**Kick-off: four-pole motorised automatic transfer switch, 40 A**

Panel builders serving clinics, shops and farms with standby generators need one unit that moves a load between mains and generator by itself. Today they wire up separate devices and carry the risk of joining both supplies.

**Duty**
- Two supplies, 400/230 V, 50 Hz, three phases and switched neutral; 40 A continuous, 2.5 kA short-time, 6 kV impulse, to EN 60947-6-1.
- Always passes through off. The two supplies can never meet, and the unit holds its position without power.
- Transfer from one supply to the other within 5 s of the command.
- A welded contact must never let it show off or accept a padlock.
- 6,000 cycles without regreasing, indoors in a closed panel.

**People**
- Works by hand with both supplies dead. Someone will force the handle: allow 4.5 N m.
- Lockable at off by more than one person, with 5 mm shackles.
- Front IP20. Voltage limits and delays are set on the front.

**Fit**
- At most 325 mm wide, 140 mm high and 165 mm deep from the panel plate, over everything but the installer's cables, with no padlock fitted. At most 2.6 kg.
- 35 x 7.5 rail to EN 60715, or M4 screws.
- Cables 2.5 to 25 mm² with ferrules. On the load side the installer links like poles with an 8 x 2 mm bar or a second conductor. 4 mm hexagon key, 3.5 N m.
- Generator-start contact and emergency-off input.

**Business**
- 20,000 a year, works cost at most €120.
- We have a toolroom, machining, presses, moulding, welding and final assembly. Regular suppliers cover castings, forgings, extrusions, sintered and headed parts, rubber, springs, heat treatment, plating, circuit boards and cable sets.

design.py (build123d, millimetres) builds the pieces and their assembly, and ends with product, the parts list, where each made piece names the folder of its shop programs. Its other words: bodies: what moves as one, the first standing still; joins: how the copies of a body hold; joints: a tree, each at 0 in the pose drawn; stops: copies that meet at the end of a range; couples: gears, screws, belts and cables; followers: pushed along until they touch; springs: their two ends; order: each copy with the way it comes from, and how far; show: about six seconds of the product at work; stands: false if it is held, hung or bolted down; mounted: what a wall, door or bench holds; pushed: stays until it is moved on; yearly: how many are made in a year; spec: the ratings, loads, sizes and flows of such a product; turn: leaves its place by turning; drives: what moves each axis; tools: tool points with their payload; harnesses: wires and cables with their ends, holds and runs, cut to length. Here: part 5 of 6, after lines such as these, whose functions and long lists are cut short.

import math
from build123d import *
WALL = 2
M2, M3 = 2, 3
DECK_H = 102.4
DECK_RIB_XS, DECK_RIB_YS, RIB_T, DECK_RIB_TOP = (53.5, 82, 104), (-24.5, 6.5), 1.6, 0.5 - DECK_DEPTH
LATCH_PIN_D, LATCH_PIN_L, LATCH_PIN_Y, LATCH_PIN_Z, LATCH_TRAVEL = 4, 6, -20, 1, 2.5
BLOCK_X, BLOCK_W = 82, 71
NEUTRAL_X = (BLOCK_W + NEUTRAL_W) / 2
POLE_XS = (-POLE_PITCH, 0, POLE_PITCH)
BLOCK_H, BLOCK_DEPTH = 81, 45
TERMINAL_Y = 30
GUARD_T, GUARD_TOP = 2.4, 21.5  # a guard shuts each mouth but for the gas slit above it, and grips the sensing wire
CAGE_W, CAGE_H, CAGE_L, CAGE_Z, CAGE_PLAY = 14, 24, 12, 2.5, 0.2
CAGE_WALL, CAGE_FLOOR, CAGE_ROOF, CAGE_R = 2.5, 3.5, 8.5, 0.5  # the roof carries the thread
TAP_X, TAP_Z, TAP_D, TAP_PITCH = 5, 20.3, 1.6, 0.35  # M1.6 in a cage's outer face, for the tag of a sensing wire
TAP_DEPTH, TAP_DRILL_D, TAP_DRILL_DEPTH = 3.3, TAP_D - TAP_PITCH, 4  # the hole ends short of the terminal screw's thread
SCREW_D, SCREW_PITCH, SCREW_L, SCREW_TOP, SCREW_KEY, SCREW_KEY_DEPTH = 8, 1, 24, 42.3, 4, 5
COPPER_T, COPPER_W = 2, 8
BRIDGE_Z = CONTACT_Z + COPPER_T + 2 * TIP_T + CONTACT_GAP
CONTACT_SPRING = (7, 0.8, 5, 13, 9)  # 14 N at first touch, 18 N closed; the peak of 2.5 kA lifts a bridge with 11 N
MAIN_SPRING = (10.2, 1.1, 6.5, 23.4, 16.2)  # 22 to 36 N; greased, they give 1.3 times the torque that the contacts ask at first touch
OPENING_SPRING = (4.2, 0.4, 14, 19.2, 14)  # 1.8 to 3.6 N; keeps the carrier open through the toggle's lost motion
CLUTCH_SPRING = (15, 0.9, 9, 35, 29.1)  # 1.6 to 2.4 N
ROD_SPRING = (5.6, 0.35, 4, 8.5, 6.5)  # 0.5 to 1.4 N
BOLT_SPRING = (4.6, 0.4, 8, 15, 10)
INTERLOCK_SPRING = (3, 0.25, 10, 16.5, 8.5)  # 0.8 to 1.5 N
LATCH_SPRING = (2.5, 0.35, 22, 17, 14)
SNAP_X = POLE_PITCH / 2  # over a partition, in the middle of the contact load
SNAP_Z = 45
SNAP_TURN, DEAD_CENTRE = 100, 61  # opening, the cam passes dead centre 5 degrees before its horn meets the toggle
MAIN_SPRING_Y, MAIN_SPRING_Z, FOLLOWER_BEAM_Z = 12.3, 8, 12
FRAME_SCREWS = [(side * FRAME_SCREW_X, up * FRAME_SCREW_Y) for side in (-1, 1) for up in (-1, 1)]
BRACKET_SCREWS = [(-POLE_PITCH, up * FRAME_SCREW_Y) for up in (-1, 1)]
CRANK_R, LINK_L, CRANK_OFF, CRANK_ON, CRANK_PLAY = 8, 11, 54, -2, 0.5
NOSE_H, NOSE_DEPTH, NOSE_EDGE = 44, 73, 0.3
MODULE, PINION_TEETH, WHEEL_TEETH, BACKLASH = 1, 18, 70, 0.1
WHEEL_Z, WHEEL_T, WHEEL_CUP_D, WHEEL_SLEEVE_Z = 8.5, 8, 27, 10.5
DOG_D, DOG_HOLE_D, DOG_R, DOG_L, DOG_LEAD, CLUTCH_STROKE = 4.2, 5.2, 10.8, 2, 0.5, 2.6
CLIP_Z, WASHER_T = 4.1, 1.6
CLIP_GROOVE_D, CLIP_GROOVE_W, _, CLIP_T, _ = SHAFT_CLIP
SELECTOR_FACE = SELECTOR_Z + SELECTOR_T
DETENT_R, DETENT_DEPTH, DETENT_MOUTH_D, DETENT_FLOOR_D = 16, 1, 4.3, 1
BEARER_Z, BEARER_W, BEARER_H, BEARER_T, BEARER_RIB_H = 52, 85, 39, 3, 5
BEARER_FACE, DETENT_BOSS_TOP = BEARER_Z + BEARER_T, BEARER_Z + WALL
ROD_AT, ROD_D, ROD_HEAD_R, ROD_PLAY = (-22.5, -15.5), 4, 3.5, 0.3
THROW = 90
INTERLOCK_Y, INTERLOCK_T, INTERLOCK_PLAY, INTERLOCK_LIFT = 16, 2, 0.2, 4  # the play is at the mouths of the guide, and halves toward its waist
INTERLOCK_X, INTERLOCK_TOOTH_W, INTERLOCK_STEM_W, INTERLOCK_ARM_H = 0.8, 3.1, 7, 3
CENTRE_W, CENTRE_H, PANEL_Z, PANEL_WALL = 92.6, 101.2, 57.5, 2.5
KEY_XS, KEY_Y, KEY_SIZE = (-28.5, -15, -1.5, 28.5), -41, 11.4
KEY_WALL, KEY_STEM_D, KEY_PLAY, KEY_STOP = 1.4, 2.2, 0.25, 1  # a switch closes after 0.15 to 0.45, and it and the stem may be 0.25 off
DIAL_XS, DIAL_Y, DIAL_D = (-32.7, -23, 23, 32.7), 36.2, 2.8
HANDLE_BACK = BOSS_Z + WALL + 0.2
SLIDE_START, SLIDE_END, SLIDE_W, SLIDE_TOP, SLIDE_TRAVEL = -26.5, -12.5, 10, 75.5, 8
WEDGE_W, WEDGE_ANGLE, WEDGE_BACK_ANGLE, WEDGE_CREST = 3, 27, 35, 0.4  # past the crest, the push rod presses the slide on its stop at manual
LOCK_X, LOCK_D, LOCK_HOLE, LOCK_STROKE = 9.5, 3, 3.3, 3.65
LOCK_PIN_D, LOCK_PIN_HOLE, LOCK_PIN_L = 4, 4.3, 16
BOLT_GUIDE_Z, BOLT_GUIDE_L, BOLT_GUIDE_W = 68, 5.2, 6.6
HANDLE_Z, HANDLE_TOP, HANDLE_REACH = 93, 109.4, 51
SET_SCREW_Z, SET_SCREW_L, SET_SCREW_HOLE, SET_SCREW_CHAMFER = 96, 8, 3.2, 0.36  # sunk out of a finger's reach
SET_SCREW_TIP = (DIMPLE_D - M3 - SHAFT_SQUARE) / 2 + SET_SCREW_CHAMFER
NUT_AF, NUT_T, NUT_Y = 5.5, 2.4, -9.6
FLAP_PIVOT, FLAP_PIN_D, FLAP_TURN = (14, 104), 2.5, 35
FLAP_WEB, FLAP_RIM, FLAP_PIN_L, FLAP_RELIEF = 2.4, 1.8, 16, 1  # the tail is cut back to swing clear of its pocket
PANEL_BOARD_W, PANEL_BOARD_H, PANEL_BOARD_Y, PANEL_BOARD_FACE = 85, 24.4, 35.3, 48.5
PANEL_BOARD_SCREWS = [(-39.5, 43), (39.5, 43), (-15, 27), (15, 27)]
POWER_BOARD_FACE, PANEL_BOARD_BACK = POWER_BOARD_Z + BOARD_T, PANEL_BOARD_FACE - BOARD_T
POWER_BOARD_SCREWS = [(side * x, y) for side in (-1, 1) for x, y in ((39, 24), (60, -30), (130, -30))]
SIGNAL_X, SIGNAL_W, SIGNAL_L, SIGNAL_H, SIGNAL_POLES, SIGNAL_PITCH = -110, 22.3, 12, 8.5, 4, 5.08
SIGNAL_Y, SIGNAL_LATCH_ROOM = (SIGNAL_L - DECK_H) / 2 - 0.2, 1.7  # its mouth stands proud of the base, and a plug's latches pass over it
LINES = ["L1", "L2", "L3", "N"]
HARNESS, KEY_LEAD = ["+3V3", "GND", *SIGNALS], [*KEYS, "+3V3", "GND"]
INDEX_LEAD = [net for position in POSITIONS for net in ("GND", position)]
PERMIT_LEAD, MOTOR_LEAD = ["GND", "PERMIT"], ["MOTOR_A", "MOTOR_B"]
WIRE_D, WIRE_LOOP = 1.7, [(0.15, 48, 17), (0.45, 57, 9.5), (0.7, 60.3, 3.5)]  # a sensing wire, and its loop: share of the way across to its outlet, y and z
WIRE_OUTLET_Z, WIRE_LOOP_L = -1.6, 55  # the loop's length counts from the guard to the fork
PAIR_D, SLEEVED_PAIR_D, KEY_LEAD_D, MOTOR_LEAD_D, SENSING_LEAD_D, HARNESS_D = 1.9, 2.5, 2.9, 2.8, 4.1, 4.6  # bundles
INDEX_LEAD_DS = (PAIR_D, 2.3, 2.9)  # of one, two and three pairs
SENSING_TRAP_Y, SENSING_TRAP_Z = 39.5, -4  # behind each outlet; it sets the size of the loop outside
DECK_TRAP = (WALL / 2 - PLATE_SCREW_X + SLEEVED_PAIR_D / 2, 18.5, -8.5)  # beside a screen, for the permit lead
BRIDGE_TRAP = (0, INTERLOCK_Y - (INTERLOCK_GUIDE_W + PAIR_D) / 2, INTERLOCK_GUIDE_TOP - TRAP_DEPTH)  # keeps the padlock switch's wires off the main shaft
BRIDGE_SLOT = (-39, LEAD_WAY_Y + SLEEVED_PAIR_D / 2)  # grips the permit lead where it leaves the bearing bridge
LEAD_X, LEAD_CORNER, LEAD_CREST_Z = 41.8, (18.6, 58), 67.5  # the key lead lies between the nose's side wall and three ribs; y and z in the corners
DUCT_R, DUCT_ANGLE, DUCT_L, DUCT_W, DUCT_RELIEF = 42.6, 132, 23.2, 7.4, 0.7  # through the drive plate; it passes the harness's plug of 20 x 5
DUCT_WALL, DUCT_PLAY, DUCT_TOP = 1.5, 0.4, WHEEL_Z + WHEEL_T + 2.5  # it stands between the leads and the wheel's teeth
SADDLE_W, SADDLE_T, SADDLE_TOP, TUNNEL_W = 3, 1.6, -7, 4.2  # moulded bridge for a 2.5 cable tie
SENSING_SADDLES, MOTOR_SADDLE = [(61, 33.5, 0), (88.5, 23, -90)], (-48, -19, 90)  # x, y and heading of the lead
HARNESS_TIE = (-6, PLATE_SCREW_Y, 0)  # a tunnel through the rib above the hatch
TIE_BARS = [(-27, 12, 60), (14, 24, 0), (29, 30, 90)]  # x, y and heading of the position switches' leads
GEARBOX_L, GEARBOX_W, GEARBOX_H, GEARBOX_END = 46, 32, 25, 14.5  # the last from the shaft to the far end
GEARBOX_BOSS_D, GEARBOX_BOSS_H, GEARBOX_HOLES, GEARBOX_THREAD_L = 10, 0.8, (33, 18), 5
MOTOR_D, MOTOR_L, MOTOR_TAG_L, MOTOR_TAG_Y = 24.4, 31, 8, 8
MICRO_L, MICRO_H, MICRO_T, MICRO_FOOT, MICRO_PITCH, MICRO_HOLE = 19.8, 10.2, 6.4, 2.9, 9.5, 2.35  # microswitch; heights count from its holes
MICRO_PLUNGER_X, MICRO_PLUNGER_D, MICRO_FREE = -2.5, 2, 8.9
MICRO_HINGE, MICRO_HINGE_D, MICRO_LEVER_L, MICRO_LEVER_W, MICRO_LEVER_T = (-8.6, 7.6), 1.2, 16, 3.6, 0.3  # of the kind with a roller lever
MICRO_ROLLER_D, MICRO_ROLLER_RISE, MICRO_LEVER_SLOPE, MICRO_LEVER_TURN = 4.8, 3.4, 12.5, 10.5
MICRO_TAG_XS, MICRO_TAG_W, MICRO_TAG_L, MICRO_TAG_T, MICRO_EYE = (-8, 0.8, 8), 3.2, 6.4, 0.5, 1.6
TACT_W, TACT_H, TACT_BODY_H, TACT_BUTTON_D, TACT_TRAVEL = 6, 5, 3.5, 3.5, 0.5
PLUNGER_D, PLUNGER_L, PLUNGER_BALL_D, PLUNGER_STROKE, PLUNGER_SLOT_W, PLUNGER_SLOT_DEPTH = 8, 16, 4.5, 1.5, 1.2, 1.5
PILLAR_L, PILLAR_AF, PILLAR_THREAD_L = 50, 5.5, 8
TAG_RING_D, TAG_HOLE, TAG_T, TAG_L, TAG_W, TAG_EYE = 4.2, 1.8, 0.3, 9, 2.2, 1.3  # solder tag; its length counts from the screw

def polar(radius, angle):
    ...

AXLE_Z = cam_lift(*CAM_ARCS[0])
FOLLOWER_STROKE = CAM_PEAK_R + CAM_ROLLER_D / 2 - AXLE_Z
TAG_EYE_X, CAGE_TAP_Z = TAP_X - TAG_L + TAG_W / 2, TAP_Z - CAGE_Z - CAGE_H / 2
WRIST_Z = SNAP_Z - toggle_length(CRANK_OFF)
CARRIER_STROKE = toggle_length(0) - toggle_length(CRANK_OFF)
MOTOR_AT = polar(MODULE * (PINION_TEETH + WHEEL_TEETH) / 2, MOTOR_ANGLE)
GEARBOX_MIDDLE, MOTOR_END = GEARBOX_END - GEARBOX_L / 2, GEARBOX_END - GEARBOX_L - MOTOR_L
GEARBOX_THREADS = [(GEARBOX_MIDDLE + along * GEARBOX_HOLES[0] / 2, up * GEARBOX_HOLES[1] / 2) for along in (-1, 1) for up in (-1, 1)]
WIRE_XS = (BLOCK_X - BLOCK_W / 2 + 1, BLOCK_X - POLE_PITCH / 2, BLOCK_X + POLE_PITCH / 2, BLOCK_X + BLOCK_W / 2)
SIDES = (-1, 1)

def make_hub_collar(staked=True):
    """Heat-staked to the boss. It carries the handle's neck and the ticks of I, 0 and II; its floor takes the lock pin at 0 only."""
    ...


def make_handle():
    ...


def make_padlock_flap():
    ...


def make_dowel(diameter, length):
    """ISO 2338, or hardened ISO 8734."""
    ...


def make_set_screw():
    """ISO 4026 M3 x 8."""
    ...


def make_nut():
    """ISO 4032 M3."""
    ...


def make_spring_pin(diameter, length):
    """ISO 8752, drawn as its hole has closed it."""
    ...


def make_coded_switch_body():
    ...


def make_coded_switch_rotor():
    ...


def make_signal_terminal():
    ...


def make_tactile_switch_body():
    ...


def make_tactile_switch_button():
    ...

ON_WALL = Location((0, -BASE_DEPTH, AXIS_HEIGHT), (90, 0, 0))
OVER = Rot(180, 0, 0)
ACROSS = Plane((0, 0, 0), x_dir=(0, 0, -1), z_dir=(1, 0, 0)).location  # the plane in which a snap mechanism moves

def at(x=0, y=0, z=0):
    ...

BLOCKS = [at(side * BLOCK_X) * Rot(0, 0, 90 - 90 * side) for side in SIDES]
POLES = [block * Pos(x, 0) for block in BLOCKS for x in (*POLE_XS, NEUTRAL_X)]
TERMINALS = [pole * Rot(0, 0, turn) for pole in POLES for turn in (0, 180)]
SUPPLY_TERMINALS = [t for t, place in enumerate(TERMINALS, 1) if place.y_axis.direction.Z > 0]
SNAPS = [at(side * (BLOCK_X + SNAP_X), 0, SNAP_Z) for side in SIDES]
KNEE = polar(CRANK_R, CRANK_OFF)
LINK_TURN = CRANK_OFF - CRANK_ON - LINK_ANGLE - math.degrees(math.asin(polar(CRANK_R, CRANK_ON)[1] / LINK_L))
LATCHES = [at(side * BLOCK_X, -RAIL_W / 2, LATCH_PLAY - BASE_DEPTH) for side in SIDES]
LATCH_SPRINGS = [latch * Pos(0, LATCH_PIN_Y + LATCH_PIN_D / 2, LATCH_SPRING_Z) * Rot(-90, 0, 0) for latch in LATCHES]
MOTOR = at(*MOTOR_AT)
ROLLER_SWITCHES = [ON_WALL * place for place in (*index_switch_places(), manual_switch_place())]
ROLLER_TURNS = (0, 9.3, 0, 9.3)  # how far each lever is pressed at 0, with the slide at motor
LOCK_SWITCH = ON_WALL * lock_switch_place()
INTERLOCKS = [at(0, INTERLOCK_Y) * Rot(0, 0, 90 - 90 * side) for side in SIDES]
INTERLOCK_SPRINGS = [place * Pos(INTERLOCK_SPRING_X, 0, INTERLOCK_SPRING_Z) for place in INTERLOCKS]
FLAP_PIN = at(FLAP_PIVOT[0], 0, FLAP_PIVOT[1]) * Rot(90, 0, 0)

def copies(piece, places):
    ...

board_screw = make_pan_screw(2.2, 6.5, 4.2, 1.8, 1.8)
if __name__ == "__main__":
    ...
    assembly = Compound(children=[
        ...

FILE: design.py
        *copies(board_screw, [at(x, up * y, PANEL_BOARD_BACK) * OVER for up in (1, -1) for x, y in PANEL_BOARD_SCREWS]),  # Board screw
        *copies(board_screw, [at(x, y, POWER_BOARD_FACE) for x, y in POWER_BOARD_SCREWS]),  # Board screw
        *copies(make_tactile_switch_body(), [at(x, KEY_Y, PANEL_BOARD_FACE) for x in KEY_XS]),  # Tactile switch body
        *copies(make_tactile_switch_button(), [at(x, KEY_Y, PANEL_BOARD_FACE) for x in KEY_XS]),  # Tactile switch button
        *copies(make_coded_switch_body(), [at(x, DIAL_Y, PANEL_BOARD_FACE) for x in DIAL_XS]),  # Coded switch body
        *copies(make_coded_switch_rotor(), [at(x, DIAL_Y, PANEL_BOARD_FACE) for x in DIAL_XS]),  # Coded switch rotor

        at(SIGNAL_X, SIGNAL_Y, POWER_BOARD_FACE) * make_signal_terminal(),  # Signal terminal-1
        ON_WALL * make_hub_collar(),  # Hub collar-1
        ON_WALL * make_handle(),  # Handle-1
        at(0, NUT_Y, SET_SCREW_Z) * Rot(-90, 0, 90) * make_nut(),  # Handle nut-1
        at(0, SET_SCREW_TIP - SET_SCREW_L, SET_SCREW_Z) * Rot(90, 0, 0) * make_set_screw(),  # Handle screw-1
        ON_WALL * make_padlock_flap(),  # Padlock flap-1
        FLAP_PIN * make_spring_pin(FLAP_PIN_D, FLAP_PIN_L),  # Flap pin-1
        at(LOCK_X, 0, HANDLE_BACK) * make_dowel(LOCK_PIN_D, LOCK_PIN_L),  # Lock pin-1
    ])


# The product. Copies are numbered switch I first; a switch's poles count outward, with the neutral last.

FRONT, BACK, LEFT, RIGHT, UP, DOWN = [0, -1, 0], [0, 1, 0], [-1, 0, 0], [1, 0, 0], [0, 0, 1], [0, 0, -1]
SWITCHES = list(zip((1, 2), ("I", "II"), SNAPS))
GREY, LIGHT_GREY = "#6e6f6d plastic", "#7e7f7e plastic"
POLYAMIDE, POLYCARBONATE, ACETAL = "PA6-GF30 V0", "PC V0", "acetal (POM)"
GEAR_MOTOR = "worm gear motor 24 V 30 rpm, 0.5 N m, 46 x 32, shaft 6 mm, suppressed (chokes and capacitors in its end cap)"
MICROSWITCH = "subminiature microswitch 20 x 10 x 6.4, gold contacts, 0.1 A 125 V, solder"
ROLLER_SWITCH = "subminiature microswitch with roller lever 20 x 10 x 6.4, gold contacts, 0.1 A 125 V, solder"
TACTILE_SWITCH = "tactile switch 6 x 6 x 5, surface mount, 1.6 N"
CODED_SWITCH = "rotary coded switch 7 x 7, 8 positions with detents, 24 V 25 mA, surface mount"
DETENT = "ball plunger M8 x 16, slot, steel, 15 to 30 N"
SENSORS = ("sensor I", "sensor 0", "sensor II", "sensor manual")


def point(place, x=0, y=0, z=0):
    return [round(v, 3) for v in (place * Pos(x, y, z)).position]


def way(place, x=0, y=0, z=0):
    return [round(v, 3) for v in ((place * Pos(x, y, z)).position - place.position).normalized()]


def some(name, each, *groups):
    """The copies of a piece that belong to these groups, where every group has so many."""
    return [f"{name}-{each * (group - 1) + k + 1}" for group in groups or (1,) for k in range(each)]


def made(material, finish, *names, **more):
    return {name: {"folder": name.lower().replace(" ", "_"), "material": material, "finish": finish, **more} for name in names}


def bought(what, *names, **more):
    return {name: {"bought": what, **more} for name in names}


def thread(male, diameter, pitch, x, y, start, end):
    return {"male": male, "d": diameter, "pitch": pitch, "from": [x, y, start], "to": [x, y, end]}


def joint(name, kind, on, place, axis, reach=None, **more):
    return {"name": name, "type": kind, "on": on, "moves": name, "at": point(place), "axis": axis, **({"range": reach} if reach else {}), **more}


def spring(copy, start_body, end_body, place, sizes):
    return {"copy": copy, "from": [start_body, point(place)], "to": [end_body, point(place, z=sizes[4])]}


def put(what, side=None, travel=0):
    return {"put": [what] if isinstance(what, str) else what, **({"from": side, "travel": travel} if side else {})}


def sleeves(n):
    """Two in the mechanism's frame, and one in the lever's bracket."""
    return [*some("Shaft sleeve", 2, n), f"Shaft sleeve-{4 + n}"]


def roller_switch(k):
    return [f"Roller switch {part}-{k}" for part in ("case", "terminals", "lever")]


def plate_steps(kind, n, poles):
    """Contacts, cages and chutes on a back plate."""
    steps = [put(f"{kind} back plate-{n}")]
    for pole in poles:
        for t in (2 * pole - 1, 2 * pole):
            outward, inward = way(TERMINALS[t - 1], y=1), way(TERMINALS[t - 1], y=-1)
            tap = [put(f"Sensing tag-{pole}", outward, 5), put(f"Tap screw-{pole}", outward, 10)] if t in SUPPLY_TERMINALS else []
            steps += [{"group": f"terminal {t}", "steps": [put(f"Fixed contact-{t}"), put(f"Contact tip-{t}", FRONT, 5),
                                                           put(f"Terminal cage-{t}", outward, 15), put(f"Terminal screw-{t}", FRONT, 15), *tap]},
                      put(f"@terminal {t}", FRONT, 45),
                      {"group": f"chute {t}", "steps": [put(f"Arc chute-{t}"), put(some("Arc plate", 3, t), inward, 15)]},
                      put(f"@chute {t}", FRONT, 45)]
    return steps


def block_steps(n):
    """A switch's four poles. Its two carriers are pressed and clipped together in the open, before either housing goes over them."""
    poles, outward = range(4 * n - 3, 4 * n + 1), way(BLOCKS[n - 1], x=1)
    carriers = [put(f"Pole carrier-{n}"), put(f"Guide roller-{n}", FRONT, 10), put(f"Wrist pin-{n}", outward, 50),
                *[{"put": [link], "path": [[2 * side, 0, 0], [0, -15, 0]]} for link, side in zip(some("Toggle link", 2, n), SIDES)],
                put(f"Neutral carrier-{n}", outward, 10)]
    for pole in poles:
        carriers += [{"group": f"bridge {pole}", "steps": [put(f"Contact bridge-{pole}"), put(some("Contact tip", 2, pole + 8), BACK, 5)]},
                     {"put": [f"@bridge {pole}"], "path": [[0, -5, 0], [0, 0, 20]]}, put(f"Contact spring-{pole}", UP, 20)]
    return [*plate_steps("Pole", n, poles[:-1]), put(f"Opening spring-{n}", FRONT, 45),
            {"group": f"carriers {n}", "steps": carriers}, put(f"@carriers {n}", FRONT, 45),
            put(f"Pole housing-{n}", FRONT, 50), put(some("Back plate screw", 2, 2 * n - 1), BACK, 30),
            {"put": [f"Neutral housing-{n}"], "path": [[2 * SIDES[n - 1], 0, 0], [0, -50, 0]]},
            {"group": f"neutral plate {n}", "steps": plate_steps("Neutral", n, poles[-1:])}, put(f"@neutral plate {n}", BACK, 45),
            put(some("Back plate screw", 2, 2 * n), BACK, 30)]


def switch_steps(n):
    inward, outward = (RIGHT, LEFT) if n == 1 else (LEFT, RIGHT)
    left, right, in_bracket = sleeves(n)
    lever = [put([f"Snap shaft-{n}", f"Lever pin-{n}"]), put(f"Switch lever-{n}", inward, 25),
             {"group": f"bracket {n}", "steps": [put(f"Lever bracket-{n}"), put(in_bracket, inward, 10)]}, put(f"@bracket {n}", outward, 70)]
    mechanism = [put(f"Mechanism frame-{n}"),
                 {"group": f"follower {n}", "steps": [
                     put(f"Cam follower-{n}"), {"group": f"roller {n}", "steps": [put(f"Cam roller-{n}"), put(f"Roller axle-{n}", RIGHT, 20)]}, put(f"@roller {n}", BACK, 10),
                     put(some("Main spring", 2, n), FRONT, 20)]}, put(f"@follower {n}", BACK, 40),
                 put(f"Snap cam-{n}", BACK, 30), put(some("Toggle crank", 2, n), BACK, 30), put(left, LEFT, 20), put(right, RIGHT, 20),
                 {"group": f"lever {n}", "steps": lever}, put(f"@lever {n}", inward, 45), put(f"Snap shaft clip-{n}", FRONT, 35)]
    return [{"group": f"switch {n}", "steps": [
        {"group": f"poles {n}", "steps": block_steps(n)}, put(f"@poles {n}"),
        {"group": f"mechanism {n}", "steps": mechanism}, put(f"@mechanism {n}", FRONT, 30),
        put([*some("Frame screw", len(FRAME_SCREWS), n), *some("Bracket screw", len(BRACKET_SCREWS), n)], FRONT, 50), put(f"Knee pin-{n}", outward, 40),
        {"put": [f"Knee clip-{n}"], "path": [[0, 0, 6], [0, -35, 0]]}]},
        put(f"@switch {n}", FRONT, 105), put(some("Block screw", 4, n), BACK, 40)]


# Wiring. Places and directions are given in the deck's coordinates. No lead crosses a joint.
# Each lead to the power board has a loop behind its last hold, so that it is plugged in while the tub is held 45 off the deck.

def run(*stations, side=1, **more):
    """Ends, holds, free lengths, and the points that the fitter leads it through."""
    return {"via": [point(ON_WALL, side * s[0], *s[1:]) if isinstance(s, tuple) else s for s in stations], **more}


def gripped(copy, place, along, **more):
    return {"by": copy, "at": point(ON_WALL, *place), "along": way(ON_WALL, *along), **more}


def tied(copy, place, face, diameter, side=1, **more):
    """A 2.5 cable tie round a bundle that lies behind this face."""
    x, y, heading = place
    across, up = polar(1, heading)
    return {"tie": copy, "at": point(ON_WALL, side * x, y, face - diameter / 2), "along": way(ON_WALL, side * across, up), **more}


def breakout(place, along):
    return {"at": point(ON_WALL, *place), "along": along}


def plugged(board, ref, **more):
    return {"board": f"{board} board-1", "ref": ref, **more}


def switch_tag(copy, switch, terminal, lean=0):
    """A wire hooked and soldered in a microswitch's common, normally open or normally closed tag. It leaves away from the switch's seat, and leans along the row of tags."""
    out = -1 if switch is ROLLER_SWITCHES[-1] else 1
    return {"on": copy, "by": "solder", "at": point(switch, MICRO_TAG_XS[terminal], -MICRO_FOOT - MICRO_TAG_L / 2 - 1, (MICRO_T + out * MICRO_TAG_W) / 2), "out": way(switch, lean, 0, out)}


def straight_through(nets, start, end, supply_amps):
    """Pin to pin, between two like plugs."""
    colours = {"+3V3": "red", "GND": "black"}
    return [[net, f"{start}.{pin}", f"{end}.{pin}", f"AWG28 {colours.get(net, 'white')}", supply_amps if net in colours else 0.001] for pin, net in enumerate(nets, 1)]


def sensing_leads(n):
    """Four 600 V wires, each soldered to its tag and crimped to its contact beforehand. They go into the switch with the cages, and get their housing once the switch is on the deck."""
    side, supply, (inner, main) = SIDES[n - 1], SWITCHES[n - 1][1], SENSING_SADDLES
    ends = {"plug": plugged("Power", f"J{n}", fitted_in_place=True, keyed="each reaches only the socket at its own end of the board")}
    holds = {"inner tie": tied("Base deck-1", inner, SADDLE_TOP, WIRE_D, side), "main tie": tied("Base deck-1", main, SADDLE_TOP, SENSING_LEAD_D, side)}
    runs, wires = [], []
    for k, (line, x, pin) in enumerate(zip(LINES, (*POLE_XS, NEUTRAL_X), (7, 5, 3, 1)[::side])):
        eye, outlet, tag = side * (BLOCK_X + x) + TAG_EYE_X, side * WIRE_XS[k], f"Sensing tag-{4 * n - 3 + k}"
        ends[line] = {"on": tag, "by": "solder", "at": point(ON_WALL, eye, TERMINAL_Y + CAGE_L / 2 + TAG_T, TAP_Z), "out": UP, "after": tag}
        holds[f"{line} guard"] = gripped(f"{'Neutral' if line == 'N' else 'Pole'} back plate-{n}", (eye, (BLOCK_H - GUARD_T) / 2, TAP_Z), (0, 1, 0))
        holds[f"{line} fork"] = gripped("Base deck-1", (outlet, SENSING_TRAP_Y, SENSING_TRAP_Z), (0, -1, 0))
        loop = [(eye + share * (outlet - eye), y, z) for share, y, z in WIRE_LOOP]
        runs.append(run(line, 2, f"{line} guard", WIRE_LOOP_L, *loop, (outlet, DECK_H / 2, WIRE_OUTLET_Z), f"{line} fork"))
        wires.append([f"{supply}_{line}", f"{line}.1", f"plug.{pin}", f"AWG18 PTFE 600 V {'blue' if line == 'N' else 'black'}", 0.05 if line in LINES[2:] else 0.001])
    runs += [run("L1 fork", 20, (53.5, 33.8, -9.5), "inner tie", 36, (82, 33, -9.6), "main tie", side=side),
             run("L2 fork", 30, (75, 35.5, -7), (82, 35, -9.6), "main tie", side=side),
             run("L3 fork", 19, "main tie"),
             run("N fork", 43, (113, 34.5, -7), (104, 33.5, -9.6), (93, 32, -9.6), "main tie", side=side),
             run("main tie", 80, (93, 14, -10), (104, 12, -10.8), (122, 15, -7), (133, 19, -6), (139.5, 20.5, -11.5), "plug", side=side)]
    return {"name": f"Sensing {supply}", "after": f"Block screw-{4 * n}", "ends": ends, "holds": holds, "runs": runs, "wires": wires}


def motor_lead():
    """A twisted pair, on a way of its own, apart from the signals."""
    x, y, z = MOTOR_AT[0] + MOTOR_END - MOTOR_TAG_L, MOTOR_AT[1], -GEARBOX_H / 2
    tags = {name: {"on": "Motor tags-1", "by": "solder", "at": point(ON_WALL, x, y + up * MOTOR_TAG_Y, z), "out": way(ON_WALL, -1, -up)} for name, up in (("plus", 1), ("minus", -1))}
    return {"name": "Motor lead", "after": "Plate screw-1",
            "ends": {**tags, "plug": plugged("Power", "J3")},
            "holds": {"tie": tied("Base deck-1", MOTOR_SADDLE, SADDLE_TOP, MOTOR_LEAD_D)},
            "runs": [run("plus", 15, "tie"), run("minus", 23, "tie"),
                     run("tie", 85, (-51.5, -8, -10), (-52, 4, -12), (-46, 11, -15), (-40, 4, -16.5), (-38.5, -8, -16), (-40, -13, -11), (-43, -10, -5.5), "plug", cover="twisted")],
            "wires": [[net, f"plug.{pin}", f"{name}.1", f"AWG24 {colour}", 0.3] for pin, (net, name, colour) in enumerate(zip(MOTOR_LEAD, tags, ("red", "black")), 1)]}


def position_lead():
    """A pair from each position switch, tied to the drive plate on a way round the index cam and the rollers, to one plug."""
    leans = {"I": 1, "0": 1, "II": -1}
    tags = {f"{name} {kind}": switch_tag(f"Roller switch terminals-{k + 1}", ROLLER_SWITCHES[k], terminal, lean)
            for k, (name, lean) in enumerate(leans.items()) for terminal, kind in enumerate(("COM", "NO"))}
    colours = [colour for signal in ("brown", "white", "orange") for colour in ("grey", signal)]
    return {"name": "Position lead", "after": "Index switch screw-6",
            "ends": {**tags, "plug": plugged("Power", "J4")},
            "holds": {**{f"tie {k}": tied("Drive plate-1", bar, 0, diameter) for k, (bar, diameter) in enumerate(zip(TIE_BARS, INDEX_LEAD_DS), 1)},
                      "pair I": breakout((-32, 1, -8), UP), "pair 0": breakout((1, 32, -8), RIGHT), "pair II": breakout((32, 20.5, -7), UP)},
            "runs": [*[run(name, length, f"pair {name.split()[0]}") for name, length in zip(tags, (16, 7, 16, 7, 6, 16))],
                     run("pair I", 16, "tie 1", 55, (-17, 20.5, -7.6), (3.5, 21.5, -7.6), "tie 2", 19, "tie 3"), run("pair 0", 19, "tie 2"), run("pair II", 13, "tie 3"),
                     run("tie 3", 90, (30, 37, -7.5), (32, 30, -14), (33.5, 15, -15), (33.5, -2, -17), (26, -10, -18), (19, -2, -19), "plug")],
            "wires": [[net, f"plug.{pin}", f"{name}.1", f"AWG26 {colour}", 0.001] for pin, (net, name, colour) in enumerate(zip(INDEX_LEAD, tags, colours), 1)]}


def permit_lead():
    """One loop through the padlock and the manual switch. It comes with the bearing bridge, and its plug is passed down the duct."""
    manual, lock = ("Roller switch terminals-4", ROLLER_SWITCHES[-1]), ("Microswitch terminals-1", LOCK_SWITCH)
    ground, permit = PERMIT_LEAD
    return {"name": "Permit lead", "after": "Pillar screw-5",
            "ends": {"lock COM": switch_tag(*lock, 0, 1), "lock NC": switch_tag(*lock, 2), "manual COM": switch_tag(*manual, 0, -1), "manual NO": switch_tag(*manual, 1, 1),
                     "plug": plugged("Power", "J5")},
            "holds": {"lock pair": breakout((14.7, 11.5, 63), LEFT), "bridge fork": gripped("Bearing bridge-1", BRIDGE_TRAP, (-1, 0, 0)),
                      "manual pair": breakout((-11.8, 12, 62.5), LEFT), "bridge slot": gripped("Bearing bridge-1", (*BRIDGE_SLOT, BEARER_Z + BEARER_T / 2), (0, 0, -1)),
                      "deck fork": gripped("Base deck-1", DECK_TRAP, (0, -1, 0))},
            "runs": [run("lock COM", 27, (26, 3, 63), (21, 11, 63.5), "lock pair"), run("lock NC", 15, (21, 12, 64), "lock pair"),
                     run("lock pair", 15, "bridge fork", 12, "manual pair", 9, "manual NO"), run("manual pair", 35, (-30, 12, 63), "bridge slot"), run("manual COM", 16, "bridge slot"),
                     run("bridge slot", 72, (-39, 20, 38), (-34.8, 26.3, 20), (-34.8, 26.3, 0), (-35.8, 24.5, -6.5), "deck fork",
                         75, (-33, 8, -11.5), (-29.5, -6, -12.5), (-22, -15, -15), (-13, -7, -18), (-13, 1, -19), "plug", cover="yellow sleeve")],
            "wires": [[net, start, end, "AWG26 yellow", 0.001] for net, start, end in (
                (ground, "plug.1", "manual COM.1"), ("PERMIT_LINK", "manual NO.1", "lock NC.1"), (permit, "lock COM.1", "plug.2"))]}


def key_lead():
    """It comes with the front: round both boards' edges and over the bearing bridge, pressed in behind three ribs of the nose."""
    y, z = LEAD_CORNER
    upper, lower = [[(x, up * y, z) for x, y, z in ((21, 36, 31.5), (34, 29, 33), (41, 21, 45))] for up in (1, -1)]
    return {"name": "Key lead", "after": "Board screw-1",
            "ends": {"logic": plugged("Logic", "J2"), "keys": plugged("Key", "J1")},
            "holds": {"upper rib": gripped("Centre housing-1", (LEAD_X, y, z), (0, 0, 1)), "middle rib": gripped("Centre housing-1", (LEAD_X, 0, LEAD_CREST_Z), (0, -1, 0)),
                      "lower rib": gripped("Centre housing-1", (LEAD_X, -y, z), (0, 0, -1))},
            "runs": [run("logic", 60, *upper, "upper rib", 24, "middle rib", 24, "lower rib", 60, *reversed(lower), "keys", cover="grey sleeve")],
            "wires": straight_through(KEY_LEAD, "logic", "keys", 0.002)}


def control_harness():
    """It comes with the front. Its free plug goes down the duct as the front is lowered; then it is drawn straight and tied behind the deck."""
    duct = polar(DUCT_R, DUCT_ANGLE)
    return {"name": "Control harness", "after": "Board screw-1",
            "ends": {"logic": plugged("Logic", "J1"), "power": plugged("Power", "J6")},
            "holds": {"tie": tied("Base deck-1", HARNESS_TIE, DECK_RIB_TOP, HARNESS_D, after="Handle screw-1")},
            "runs": [run("logic", 75, (*duct, DUCT_TOP), (*duct, 0), (-19, 35.5, -11), "tie", 85, (8, 40, -12), (19, 34, -15), (23, 27, -17), (15, 20.5, -18.5), "power", cover="grey braid")],
            "wires": straight_through(HARNESS, "power", "logic", 0.03)}


product = {
    "name": "Motorized automatic transfer switch, 4 poles, 40 A",
    "yearly": 20000,
    "pieces": {
        **made(POLYAMIDE, GREY, "Base deck", "Base tub", "Pole back plate", "Neutral back plate"),
        **made(POLYAMIDE, GREY, "Bearing bridge", threads=[thread(False, PLUNGER_D, 1.25, 0, -DETENT_R, BEARER_FACE, SELECTOR_FACE + 2)]),
        **made(POLYAMIDE, LIGHT_GREY, "Pole housing", "Neutral housing"),
        **made(POLYAMIDE, "#d9d2bd plastic", "Arc chute", "Pole carrier", "Neutral carrier", "Cam follower", "Guide roller"),
        **made(POLYCARBONATE, LIGHT_GREY, "Side cover", "End plate", "Centre housing"),
        **made(ACETAL, LIGHT_GREY, "Slide latch", "Lock bolt"),
        **made(POLYCARBONATE, "#7596d2 plastic", "Key cap"),
        **made(POLYCARBONATE, "#d8dadb plastic", "Light pipe"),
        **made(ACETAL, "white plastic", "Shaft sleeve", "Clutch wheel", "Index cam", "Dial"),
        **made(ACETAL, "black plastic", "Rail latch"),
        **made("PA6-GF30", "#27272a plastic", "Handle"),
        **made("PA6-GF30", "#b8434b plastic", "Padlock flap"),
        **made("PA6-GF30", "#c8262a plastic", "Hub collar", set=True),
        **made("polyester film", "#777877 plastic", "Mimic film", "Key film"),
        **made("aluminium 6061-T6", "tin-plated", "Terminal cage", threads=[
            thread(False, SCREW_D, SCREW_PITCH, 0, 0, CAGE_H / 2, CAGE_H / 2 - CAGE_ROOF),
            {"male": False, "d": TAP_D, "pitch": TAP_PITCH, "from": [TAP_X, CAGE_L / 2, CAGE_TAP_Z], "to": [TAP_X, CAGE_L / 2 - TAP_DEPTH, CAGE_TAP_Z]}]),
        **made("bolt steel 23MnB4", "zinc steel", "Terminal screw", threads=[thread(True, SCREW_D, SCREW_PITCH, 0, 0, 0, -SCREW_L)]),
        **made("copper ETP", "silver-plated", "Fixed contact", "Contact bridge"),
        **made("silver contact AgNi", "silver", "Contact tip"),
        **made("steel DC01", "zinc steel", "Arc plate", "Drive plate", "Nut strip"),
        **made("structural steel S355", "zinc steel", "Mechanism frame", "Lever bracket"),
        **made("steel C45", "blackened steel", "Toggle crank", "Toggle link", "Main shaft", "Interlock bolt"),
        **made("alloy steel 42CrMo4", "blackened steel", "Snap shaft"),
        **made("sintered steel", "blackened steel", "Snap cam", "Cam roller", "Selector cam", "Pinion"),
        **made("zinc", "zinc", "Switch lever"),
        **made("case-hardening steel 16MnCr5", "blackened steel", "Lever pin", "Knee pin"),
        **made("cold-heading steel C10C", "zinc steel", "Push rod"),
        **made("spring steel", "spring steel", "Latch spring", "Contact spring", "Main spring", "Opening spring", "Clutch spring", "Rod spring", "Bolt spring", "Interlock spring"),
        **made("FR4", "green plastic", "Logic board", "Key board", "Power board"),
        **bought("TAPPING 2.9x9.5", "Tub screw", "Frame screw", "Bracket screw", "Plate screw"),
        **bought("TAPPING 2.9x22", "Back plate screw"),
        **bought("TAPPING 2.9x25", "Block screw"),
        **bought("TAPPING 2.2x6.5", "Board screw"),
        **bought("TAPPING 2.2x13", "Lock switch screw"),
        **bought("ISO7045 M3x6", "Motor screw"),
        **bought("ISO7045 M3x8", "Pillar screw"),
        **bought("ISO7045 M2x12", "Index switch screw"),
        **bought("ISO7045 M1.6x3", "Tap screw"),
        **bought("ISO4026 M3x8", "Handle screw"),
        **bought("ISO4032 M3", "Handle nut"),
        **bought("full-length grooved pin DIN 1473 4 x 6, steel", "Latch pin", material="steel", finish="zinc steel", grams=0.57),
        **bought("ISO2338 3x16", "Wrist pin"),
        **bought("ISO2338 4x16", "Lock pin"),
        **bought("slotted spring pin ISO 8752 3 x 12, heavy duty, 6.32 kN", "Cross pin", material="spring steel", finish="oiled spring steel", grams=0.393, flexible=True),
        **bought("slotted spring pin ISO 8752 2.5 x 16, heavy duty, 4.38 kN", "Flap pin", material="spring steel", finish="oiled spring steel", grams=0.368, flexible=True),
        **bought("DIN6799 6", "Shaft clip"),
        **bought("DIN6799 3.2", "Snap shaft clip"),
        **bought("DIN6799 1.9", "Knee clip"),
        **bought("solder tag M1.6, straight", "Sensing tag", material="brass, tinned", finish="tinned", grams=0.065),
        **bought("hardened dowel pin 2 m6 x 16, steel, ISO 8734", "Roller axle", material="hardened steel, 60 HRC", finish="ground steel", grams=0.39),
        **bought("ISO7089 M8", "Clutch washer"),
        **bought(GEAR_MOTOR, "Motor gearbox", material="zinc alloy", finish="zinc alloy", grams=95,
                 threads=[thread(False, M3, 0.5, x, y, 0, -GEARBOX_THREAD_L) for x, y in GEARBOX_THREADS]),
        **bought(GEAR_MOTOR, "Motor can", material="nickel steel", finish="nickel", grams=52),
        **bought(GEAR_MOTOR, "Motor tags", material="brass", finish="brass", grams=0.22),
        **bought(GEAR_MOTOR, "Motor shaft", material="steel", finish="steel", grams=8.6),
        **bought("flanged sintered bush 8 x 12 x 8, flange 16 x 2", "Shaft bush", material="sintered bronze SINT-A50, oil-soaked", finish="bronze, brass-coloured", grams=4.48),
        **bought("hexagon standoff M3 x 50, female-female, 5.5 across flats, brass", "Pillar", material="brass", finish="brass", grams=10.38,
                 threads=[thread(False, M3, 0.5, 0, 0, 0, PILLAR_THREAD_L), thread(False, M3, 0.5, 0, 0, PILLAR_L, PILLAR_L - PILLAR_THREAD_L)]),
        **bought(DETENT, "Detent body", material="mild steel", finish="blackened steel", grams=4.79, threads=[thread(True, PLUNGER_D, 1.25, 0, 0, -PLUNGER_L, 0)]),
        **bought(DETENT, "Detent ball", material="hardened steel", finish="hardened steel", grams=0.372),
        **bought(MICROSWITCH, "Microswitch case", material="pbt", finish="black plastic", grams=1.3),
        **bought(MICROSWITCH, "Microswitch plunger", material="pbt", finish="red plastic", grams=0.02),
        **bought(MICROSWITCH, "Microswitch terminals", material="brass", finish="silver-plated", grams=0.28),
        **bought(ROLLER_SWITCH, "Roller switch case", material="pbt", finish="black plastic", grams=1.3),
        **bought(ROLLER_SWITCH, "Roller switch lever", material="stainless steel", finish="stainless steel", grams=0.35),
        **bought(ROLLER_SWITCH, "Roller switch terminals", material="brass", finish="silver-plated", grams=0.28),
        **bought(TACTILE_SWITCH, "Tactile switch body", material="pa6", finish="black plastic", grams=0.25),
        **bought(TACTILE_SWITCH, "Tactile switch button", material="pom", finish="grey plastic", grams=0.034),
        **bought(CODED_SWITCH, "Coded switch body", material="pa6", finish="black plastic", grams=0.35),
        **bought(CODED_SWITCH, "Coded switch rotor", material="pom", finish="white plastic", grams=0.04),
        **bought("power supply module for boards, 230 V AC to 24 V DC, 10 W", "Supply module", material="pbt", finish="black plastic", grams=40),
        **bought("pluggable terminal header, 4 poles, pcb 5.08 mm, 300 V, 10 A", "Signal terminal", material="pa6", finish="green plastic", grams=2),  # its plug goes with the installer's wires
    },
    "bodies": {
        "frame": ["Base deck-1"],
        "transfer": ["Main shaft-1", *some("Shaft clip", 2), "Clutch washer-1", "Clutch spring-1", "Selector cam-1", "Cross pin-1", "Index cam-1", "Handle-1", "Handle nut-1", "Handle screw-1", "Flap pin-1"],
        "motor": ["Motor shaft-1", "Pinion-1"],
        "clutch": ["Clutch wheel-1"], "push rod": ["Push rod-1"], "manual": ["Slide latch-1"], "detent": ["Detent ball-1"],
        "flap": ["Padlock flap-1"], "lock pin": ["Lock pin-1"], "lock bolt": ["Lock bolt-1"],
        **{f"snap {s}": [f"Snap shaft-{n}", f"Snap shaft clip-{n}", f"Snap cam-{n}", f"Switch lever-{n}", f"Lever pin-{n}", *sleeves(n)] for n, s, _ in SWITCHES},
        **{f"follower {s}": [f"Cam follower-{n}", f"Roller axle-{n}", f"Cam roller-{n}"] for n, s, _ in SWITCHES},  # the roller turns freely
        **{f"interlock {s}": [f"Interlock bolt-{n}"] for n, s, _ in SWITCHES},
        **{f"toggle {s}": [f"Toggle crank-{2 * n - 1}"] for n, s, _ in SWITCHES},
        **{f"crank {s}": [f"Toggle crank-{2 * n}"] for n, s, _ in SWITCHES},
        **{f"links {s}": [*some("Toggle link", 2, n), f"Wrist pin-{n}", f"Guide roller-{n}", f"Knee pin-{n}", f"Knee clip-{n}"]
           for n, s, _ in SWITCHES},  # the roller and the knee pin turn freely
        **{f"contacts {s}": [f"Pole carrier-{n}", f"Neutral carrier-{n}", *some("Contact spring", 4, n)] for n, s, _ in SWITCHES},
        **{f"bridge {k}": [f"Contact bridge-{k}", *some("Contact tip", 2, k + 8)] for k in range(1, 9)},
        **{name: [f"Roller switch lever-{k}"] for k, name in enumerate(SENSORS, 1)}, "sensor locked": ["Microswitch plunger-1"],
        **{f"key {k}": [f"Key cap-{k}"] for k in range(1, 5)},
        **{f"button {k}": [f"Tactile switch button-{k}"] for k in range(1, 5)},
        **{f"dial {k}": [f"Dial-{k}", f"Coded switch rotor-{k}"] for k in range(1, 5)},
        **{f"rail latch {k}": [f"Rail latch-{k}"] for k in (1, 2)},
    },
    "joins": [
        *[[f"Latch pin-{k}", "Base tub-1", "press"] for k in (1, 2)],
        # Tips are resistance-brazed, not in a furnace, so that the copper stays hard and keeps its plating
        *[[f"Contact tip-{t}", f"Fixed contact-{t}", "braze"] for t in range(1, 17)],
        *[[tip, f"Contact bridge-{k}", "braze"] for k in range(1, 9) for tip in some("Contact tip", 2, k + 8)],
        *[[contact, f"{'Pole' if k % 4 else 'Neutral'} back plate-{(k + 3) // 4}", "press"] for k in range(1, 9) for contact in some("Fixed contact", 2, k)],
        *[[plate, f"Arc chute-{t}", "press"] for t in range(1, 17) for plate in some("Arc plate", 3, t)],
        *[join for n in (1, 2) for join in (
            *[[f"Neutral carrier-{n}", f"Pole carrier-{n}", how] for how in ("press", "snap")],
            *[[f"Switch lever-{n}", f"{insert}-{n}", "overmould"] for insert in ("Snap shaft", "Lever pin")],
            *[[f"Snap shaft-{n}", sleeve, "press"] for sleeve in sleeves(n)], *[[f"Wrist pin-{n}", link, "press"] for link in some("Toggle link", 2, n)],
            [f"Side cover-{n}", f"Pole housing-{n}", "snap"], [f"End plate-{n}", f"Side cover-{n}", "weld"])],  # ultrasonic; its energy director isn't drawn
        ["Shaft bush-1", "Drive plate-1", "press"], ["Shaft bush-2", "Bearing bridge-1", "press"],
        ["Motor shaft-1", "Pinion-1", "glue"],  # retaining compound; the flat carries the torque
        ["Cross pin-1", "Main shaft-1", "press"], ["Cross pin-1", "Selector cam-1", "press"], ["Main shaft-1", "Index cam-1", "press"],
        ["Centre housing-1", "Base deck-1", "snap"], ["Hub collar-1", "Centre housing-1", "stake"],
        ["Mimic film-1", "Centre housing-1", "glue"], ["Key film-1", "Centre housing-1", "glue"],
        *[[pipe, "Centre housing-1", "press"] for pipe in some("Light pipe", 6)],
        *[join for k in range(1, 5) for join in (
            [f"Tactile switch body-{k}", "Key board-1", "solder"], [f"Coded switch body-{k}", "Logic board-1", "solder"], [f"Dial-{k}", f"Coded switch rotor-{k}", "press"])],
        *[[part, "Power board-1", "solder"] for part in ("Signal terminal-1", *some("Supply module", 2))], ["Flap pin-1", "Handle-1", "press"],
        # Thread lock, of the strength that a screwdriver undoes
        ["Detent body-1", "Bearing bridge-1", "glue"], ["Handle screw-1", "Handle nut-1", "glue"],
        *[[screw, "Motor gearbox-1", "glue"] for screw in some("Motor screw", 4)],
        *[[screw, f"Nut strip-{k}", "glue"] for k in range(1, 5) for screw in some("Index switch screw", 2, k)],
        *[[f"Tap screw-{k}", f"Terminal cage-{t}", "glue"] for k, t in enumerate(SUPPLY_TERMINALS, 1)],
        *[[f"Pillar screw-{k + end}", f"Pillar-{k}", "glue"] for k in range(1, 5) for end in (0, 4)],
    ],

    "joints": [
        joint("transfer", "hinge", "frame", at(z=SNAP_Z), FRONT, [-THROW, THROW]),  # +90 is I, -90 is II; by hand only with the slide at manual
        joint("motor", "hinge", "frame", MOTOR, FRONT),
        joint("manual", "slide", "frame", at(SLIDE_START, 0, NOSE_DEPTH), RIGHT, [0, SLIDE_TRAVEL], holds_by=["Push rod-1", "Slide latch-1"]),
        joint("push rod", "slide", "frame", at(*ROD_AT, BEARER_Z), BACK, [0, CLUTCH_STROKE + WEDGE_CREST + ROD_PLAY]),
        joint("clutch", "slide", "transfer", at(z=WHEEL_SLEEVE_Z), BACK, [0, CLUTCH_STROKE + WEDGE_CREST]),
        joint("detent", "slide", "frame", at(0, -DETENT_R, SELECTOR_FACE), FRONT, [0, PLUNGER_STROKE]),
        joint("flap", "hinge", "transfer", FLAP_PIN, DOWN, [0, FLAP_TURN]),  # opens at 0 only
        joint("lock pin", "slide", "transfer", at(LOCK_X, 0, HANDLE_Z), BACK, [0, LOCK_STROKE]),
        joint("lock bolt", "slide", "frame", at(LOCK_X, 0, BOLT_GUIDE_Z), BACK, [0, LOCK_STROKE]),
        *[item for n, s, snap in SWITCHES for item in (
            joint(f"snap {s}", "hinge", "frame", snap, LEFT, [0, SNAP_TURN]),
            joint(f"follower {s}", "slide", "frame", snap * Pos(0, 0, AXLE_Z), FRONT, [0, FOLLOWER_STROKE + 0.1]),
            joint(f"interlock {s}", "slide", "frame", INTERLOCKS[n - 1] * Pos(INTERLOCK_X + INTERLOCK_STEM_W / 2, 0, BEARER_FACE), BACK, [0, INTERLOCK_LIFT]),
            *[joint(f"{name} {s}", "hinge", "frame", snap, LEFT, [0, CRANK_OFF - CRANK_ON + CRANK_PLAY]) for name in ("toggle", "crank")],
            joint(f"links {s}", "hinge", f"toggle {s}", snap * ACROSS * Pos(KNEE), RIGHT, [0, LINK_TURN]),
            joint(f"contacts {s}", "slide", "frame", snap * Pos(0, 0, WRIST_Z - SNAP_Z), BACK, [0, CARRIER_STROKE]))],
        *[joint(f"bridge {k}", "slide", "contacts I" if k < 5 else "contacts II", pole * Pos(0, 0, BRIDGE_Z), FRONT, [0, 1.5]) for k, pole in enumerate(POLES, 1)],
        *[joint(name, "hinge", "frame", place * Pos(*MICRO_HINGE, MICRO_T / 2), way(place, z=-1), [-turn, MICRO_LEVER_TURN - turn]) for name, place, turn in zip(SENSORS, ROLLER_SWITCHES, ROLLER_TURNS)],
        joint("sensor locked", "slide", "frame", LOCK_SWITCH * Pos(MICRO_PLUNGER_X, MICRO_FREE, MICRO_T / 2), way(LOCK_SWITCH, y=-1), [0, 1]),
        *[joint(f"{name} {k}", "slide", "frame", at(x, KEY_Y, PANEL_Z), BACK, [0, travel])
          for k, x in enumerate(KEY_XS, 1) for name, travel in (("key", KEY_PLAY + TACT_TRAVEL), ("button", TACT_TRAVEL))],
        *[joint(f"dial {k}", "hinge", "frame", at(x, DIAL_Y, PANEL_Z), BACK, holds_by=[f"Coded switch rotor-{k}", f"Coded switch body-{k}"]) for k, x in enumerate(DIAL_XS, 1)],
        *[joint(f"rail latch {k}", "slide", "frame", latch, DOWN, [0, LATCH_TRAVEL]) for k, latch in enumerate(LATCHES, 1)],
    ],
    "stops": [
        *[{"joint": "transfer", "at": side * THROW, "between": ["Selector cam-1", "Bearing bridge-1"]} for side in SIDES],
        *[{"joint": "manual", "at": end, "between": ["Slide latch-1", other]} for end, other in ((0, "Centre housing-1"), (SLIDE_TRAVEL, "Bearing bridge-1"))],
        *[{"joint": "flap", "at": end, "between": ["Padlock flap-1", "Handle-1"]} for end in (0, FLAP_TURN)],
        *[{"joint": f"rail latch {k}", "at": end, "between": [f"Rail latch-{k}", f"Latch pin-{k}"]} for k in (1, 2) for end in (0, LATCH_TRAVEL)],
        *[stop for k in range(1, 5) for stop in (
            {"joint": f"key {k}", "at": 0, "between": [f"Key cap-{k}", "Centre housing-1"]},
            {"joint": f"button {k}", "at": TACT_TRAVEL, "between": [f"Tactile switch button-{k}", f"Tactile switch body-{k}"]})],
    ],
    "couples": [{"follows": "motor", "drive": "transfer", "ratio": -WHEEL_TEETH / PINION_TEETH, "between": ["Pinion-1", "Clutch wheel-1"]}],
    "followers": [
        *[item for n, s, _ in SWITCHES for item in (
            {"joint": f"snap {s}", "between": [f"Lever pin-{n}", "Selector cam-1"], "pushed": True},
            {"joint": f"interlock {s}", "between": [f"Interlock bolt-{n}", f"Switch lever-{n}", "Selector cam-1"], "toward": 1},
            {"joint": f"follower {s}", "between": [f"Cam roller-{n}", f"Snap cam-{n}"], "toward": -1},
            {"joint": f"toggle {s}", "between": [f"Knee pin-{n}", f"Snap cam-{n}"], "pushed": True},
            {"joint": f"crank {s}", "between": [f"Toggle crank-{2 * n}", f"Knee pin-{n}"], "pushed": True},
            {"joint": f"links {s}", "between": [f"Guide roller-{n}", f"Pole housing-{n}"], "pushed": True},
            {"joint": f"contacts {s}", "between": [f"Pole carrier-{n}", f"Wrist pin-{n}"], "pushed": True})],
        *[{"joint": f"bridge {k}", "between": [f"Contact tip-{2 * k + 16}", f"Contact tip-{2 * k}"], "toward": -1} for k in range(1, 9)],
        {"joint": "push rod", "between": ["Push rod-1", "Slide latch-1"], "toward": -1},
        {"joint": "clutch", "between": ["Clutch wheel-1", "Push rod-1"], "toward": -1},
        {"joint": "detent", "between": ["Detent ball-1", "Selector cam-1"], "toward": -1},
        {"joint": "lock pin", "between": ["Lock pin-1", "Padlock flap-1"], "toward": -1},
        {"joint": "lock bolt", "between": ["Lock bolt-1", "Lock pin-1"], "toward": -1},
        *[{"joint": name, "between": [f"Roller switch lever-{k}", "Index cam-1" if k < 4 else "Slide latch-1"], "toward": -1} for k, name in enumerate(SENSORS, 1)],
        {"joint": "sensor locked", "between": ["Microswitch plunger-1", "Lock bolt-1"], "toward": -1},
        *[{"joint": f"button {k}", "between": [f"Tactile switch button-{k}", f"Key cap-{k}"], "toward": -1} for k in range(1, 5)],
    ],
    "springs": [
        *[spring(f"Contact spring-{k}", f"bridge {k}", "contacts I" if k < 5 else "contacts II", pole * Pos(0, 0, BRIDGE_Z + COPPER_T), CONTACT_SPRING) for k, pole in enumerate(POLES, 1)],
        *[spring(f"Main spring-{2 * n - (side < 0)}", f"follower {s}", "frame", snap * Pos(0, side * MAIN_SPRING_Y, MAIN_SPRING_Z), MAIN_SPRING) for n, s, snap in SWITCHES for side in SIDES],
        *[spring(f"Opening spring-{n}", "frame", f"contacts {s}", BLOCKS[n - 1] * Pos(SNAP_X, 0, WALL), OPENING_SPRING) for n, s, _ in SWITCHES],
        *[spring(f"Interlock spring-{n}", f"interlock {s}", "frame", INTERLOCK_SPRINGS[n - 1], INTERLOCK_SPRING) for n, s, _ in SWITCHES],
        *[spring(f"Latch spring-{k}", "frame", f"rail latch {k}", place, LATCH_SPRING) for k, place in enumerate(LATCH_SPRINGS, 1)],
        spring("Clutch spring-1", "transfer", "clutch", at(z=CLIP_Z + CLIP_T + WASHER_T), CLUTCH_SPRING),
        spring("Rod spring-1", "frame", "push rod", at(*ROD_AT, BEARER_FACE), ROD_SPRING),
        spring("Bolt spring-1", "frame", "lock bolt", at(LOCK_X, 0, BOLT_GUIDE_Z), BOLT_SPRING),
    ],
    # 0.5 N m and 30 rpm through 18:70; the peak is at the driver's limit of twice the rated current, and the worm holds.
    # Cams, gears and pivots are greased: at friction 0.1 closing a switch takes 1.0 N m and opening it 1.3, at 0.2 they take 1.6 and 1.8.
    "drives": [{"joint": "transfer", "by": ["Motor gearbox-1", "Motor shaft-1"], "rated": 1.8, "peak": 3.6, "speed": 46, "brake": True}],
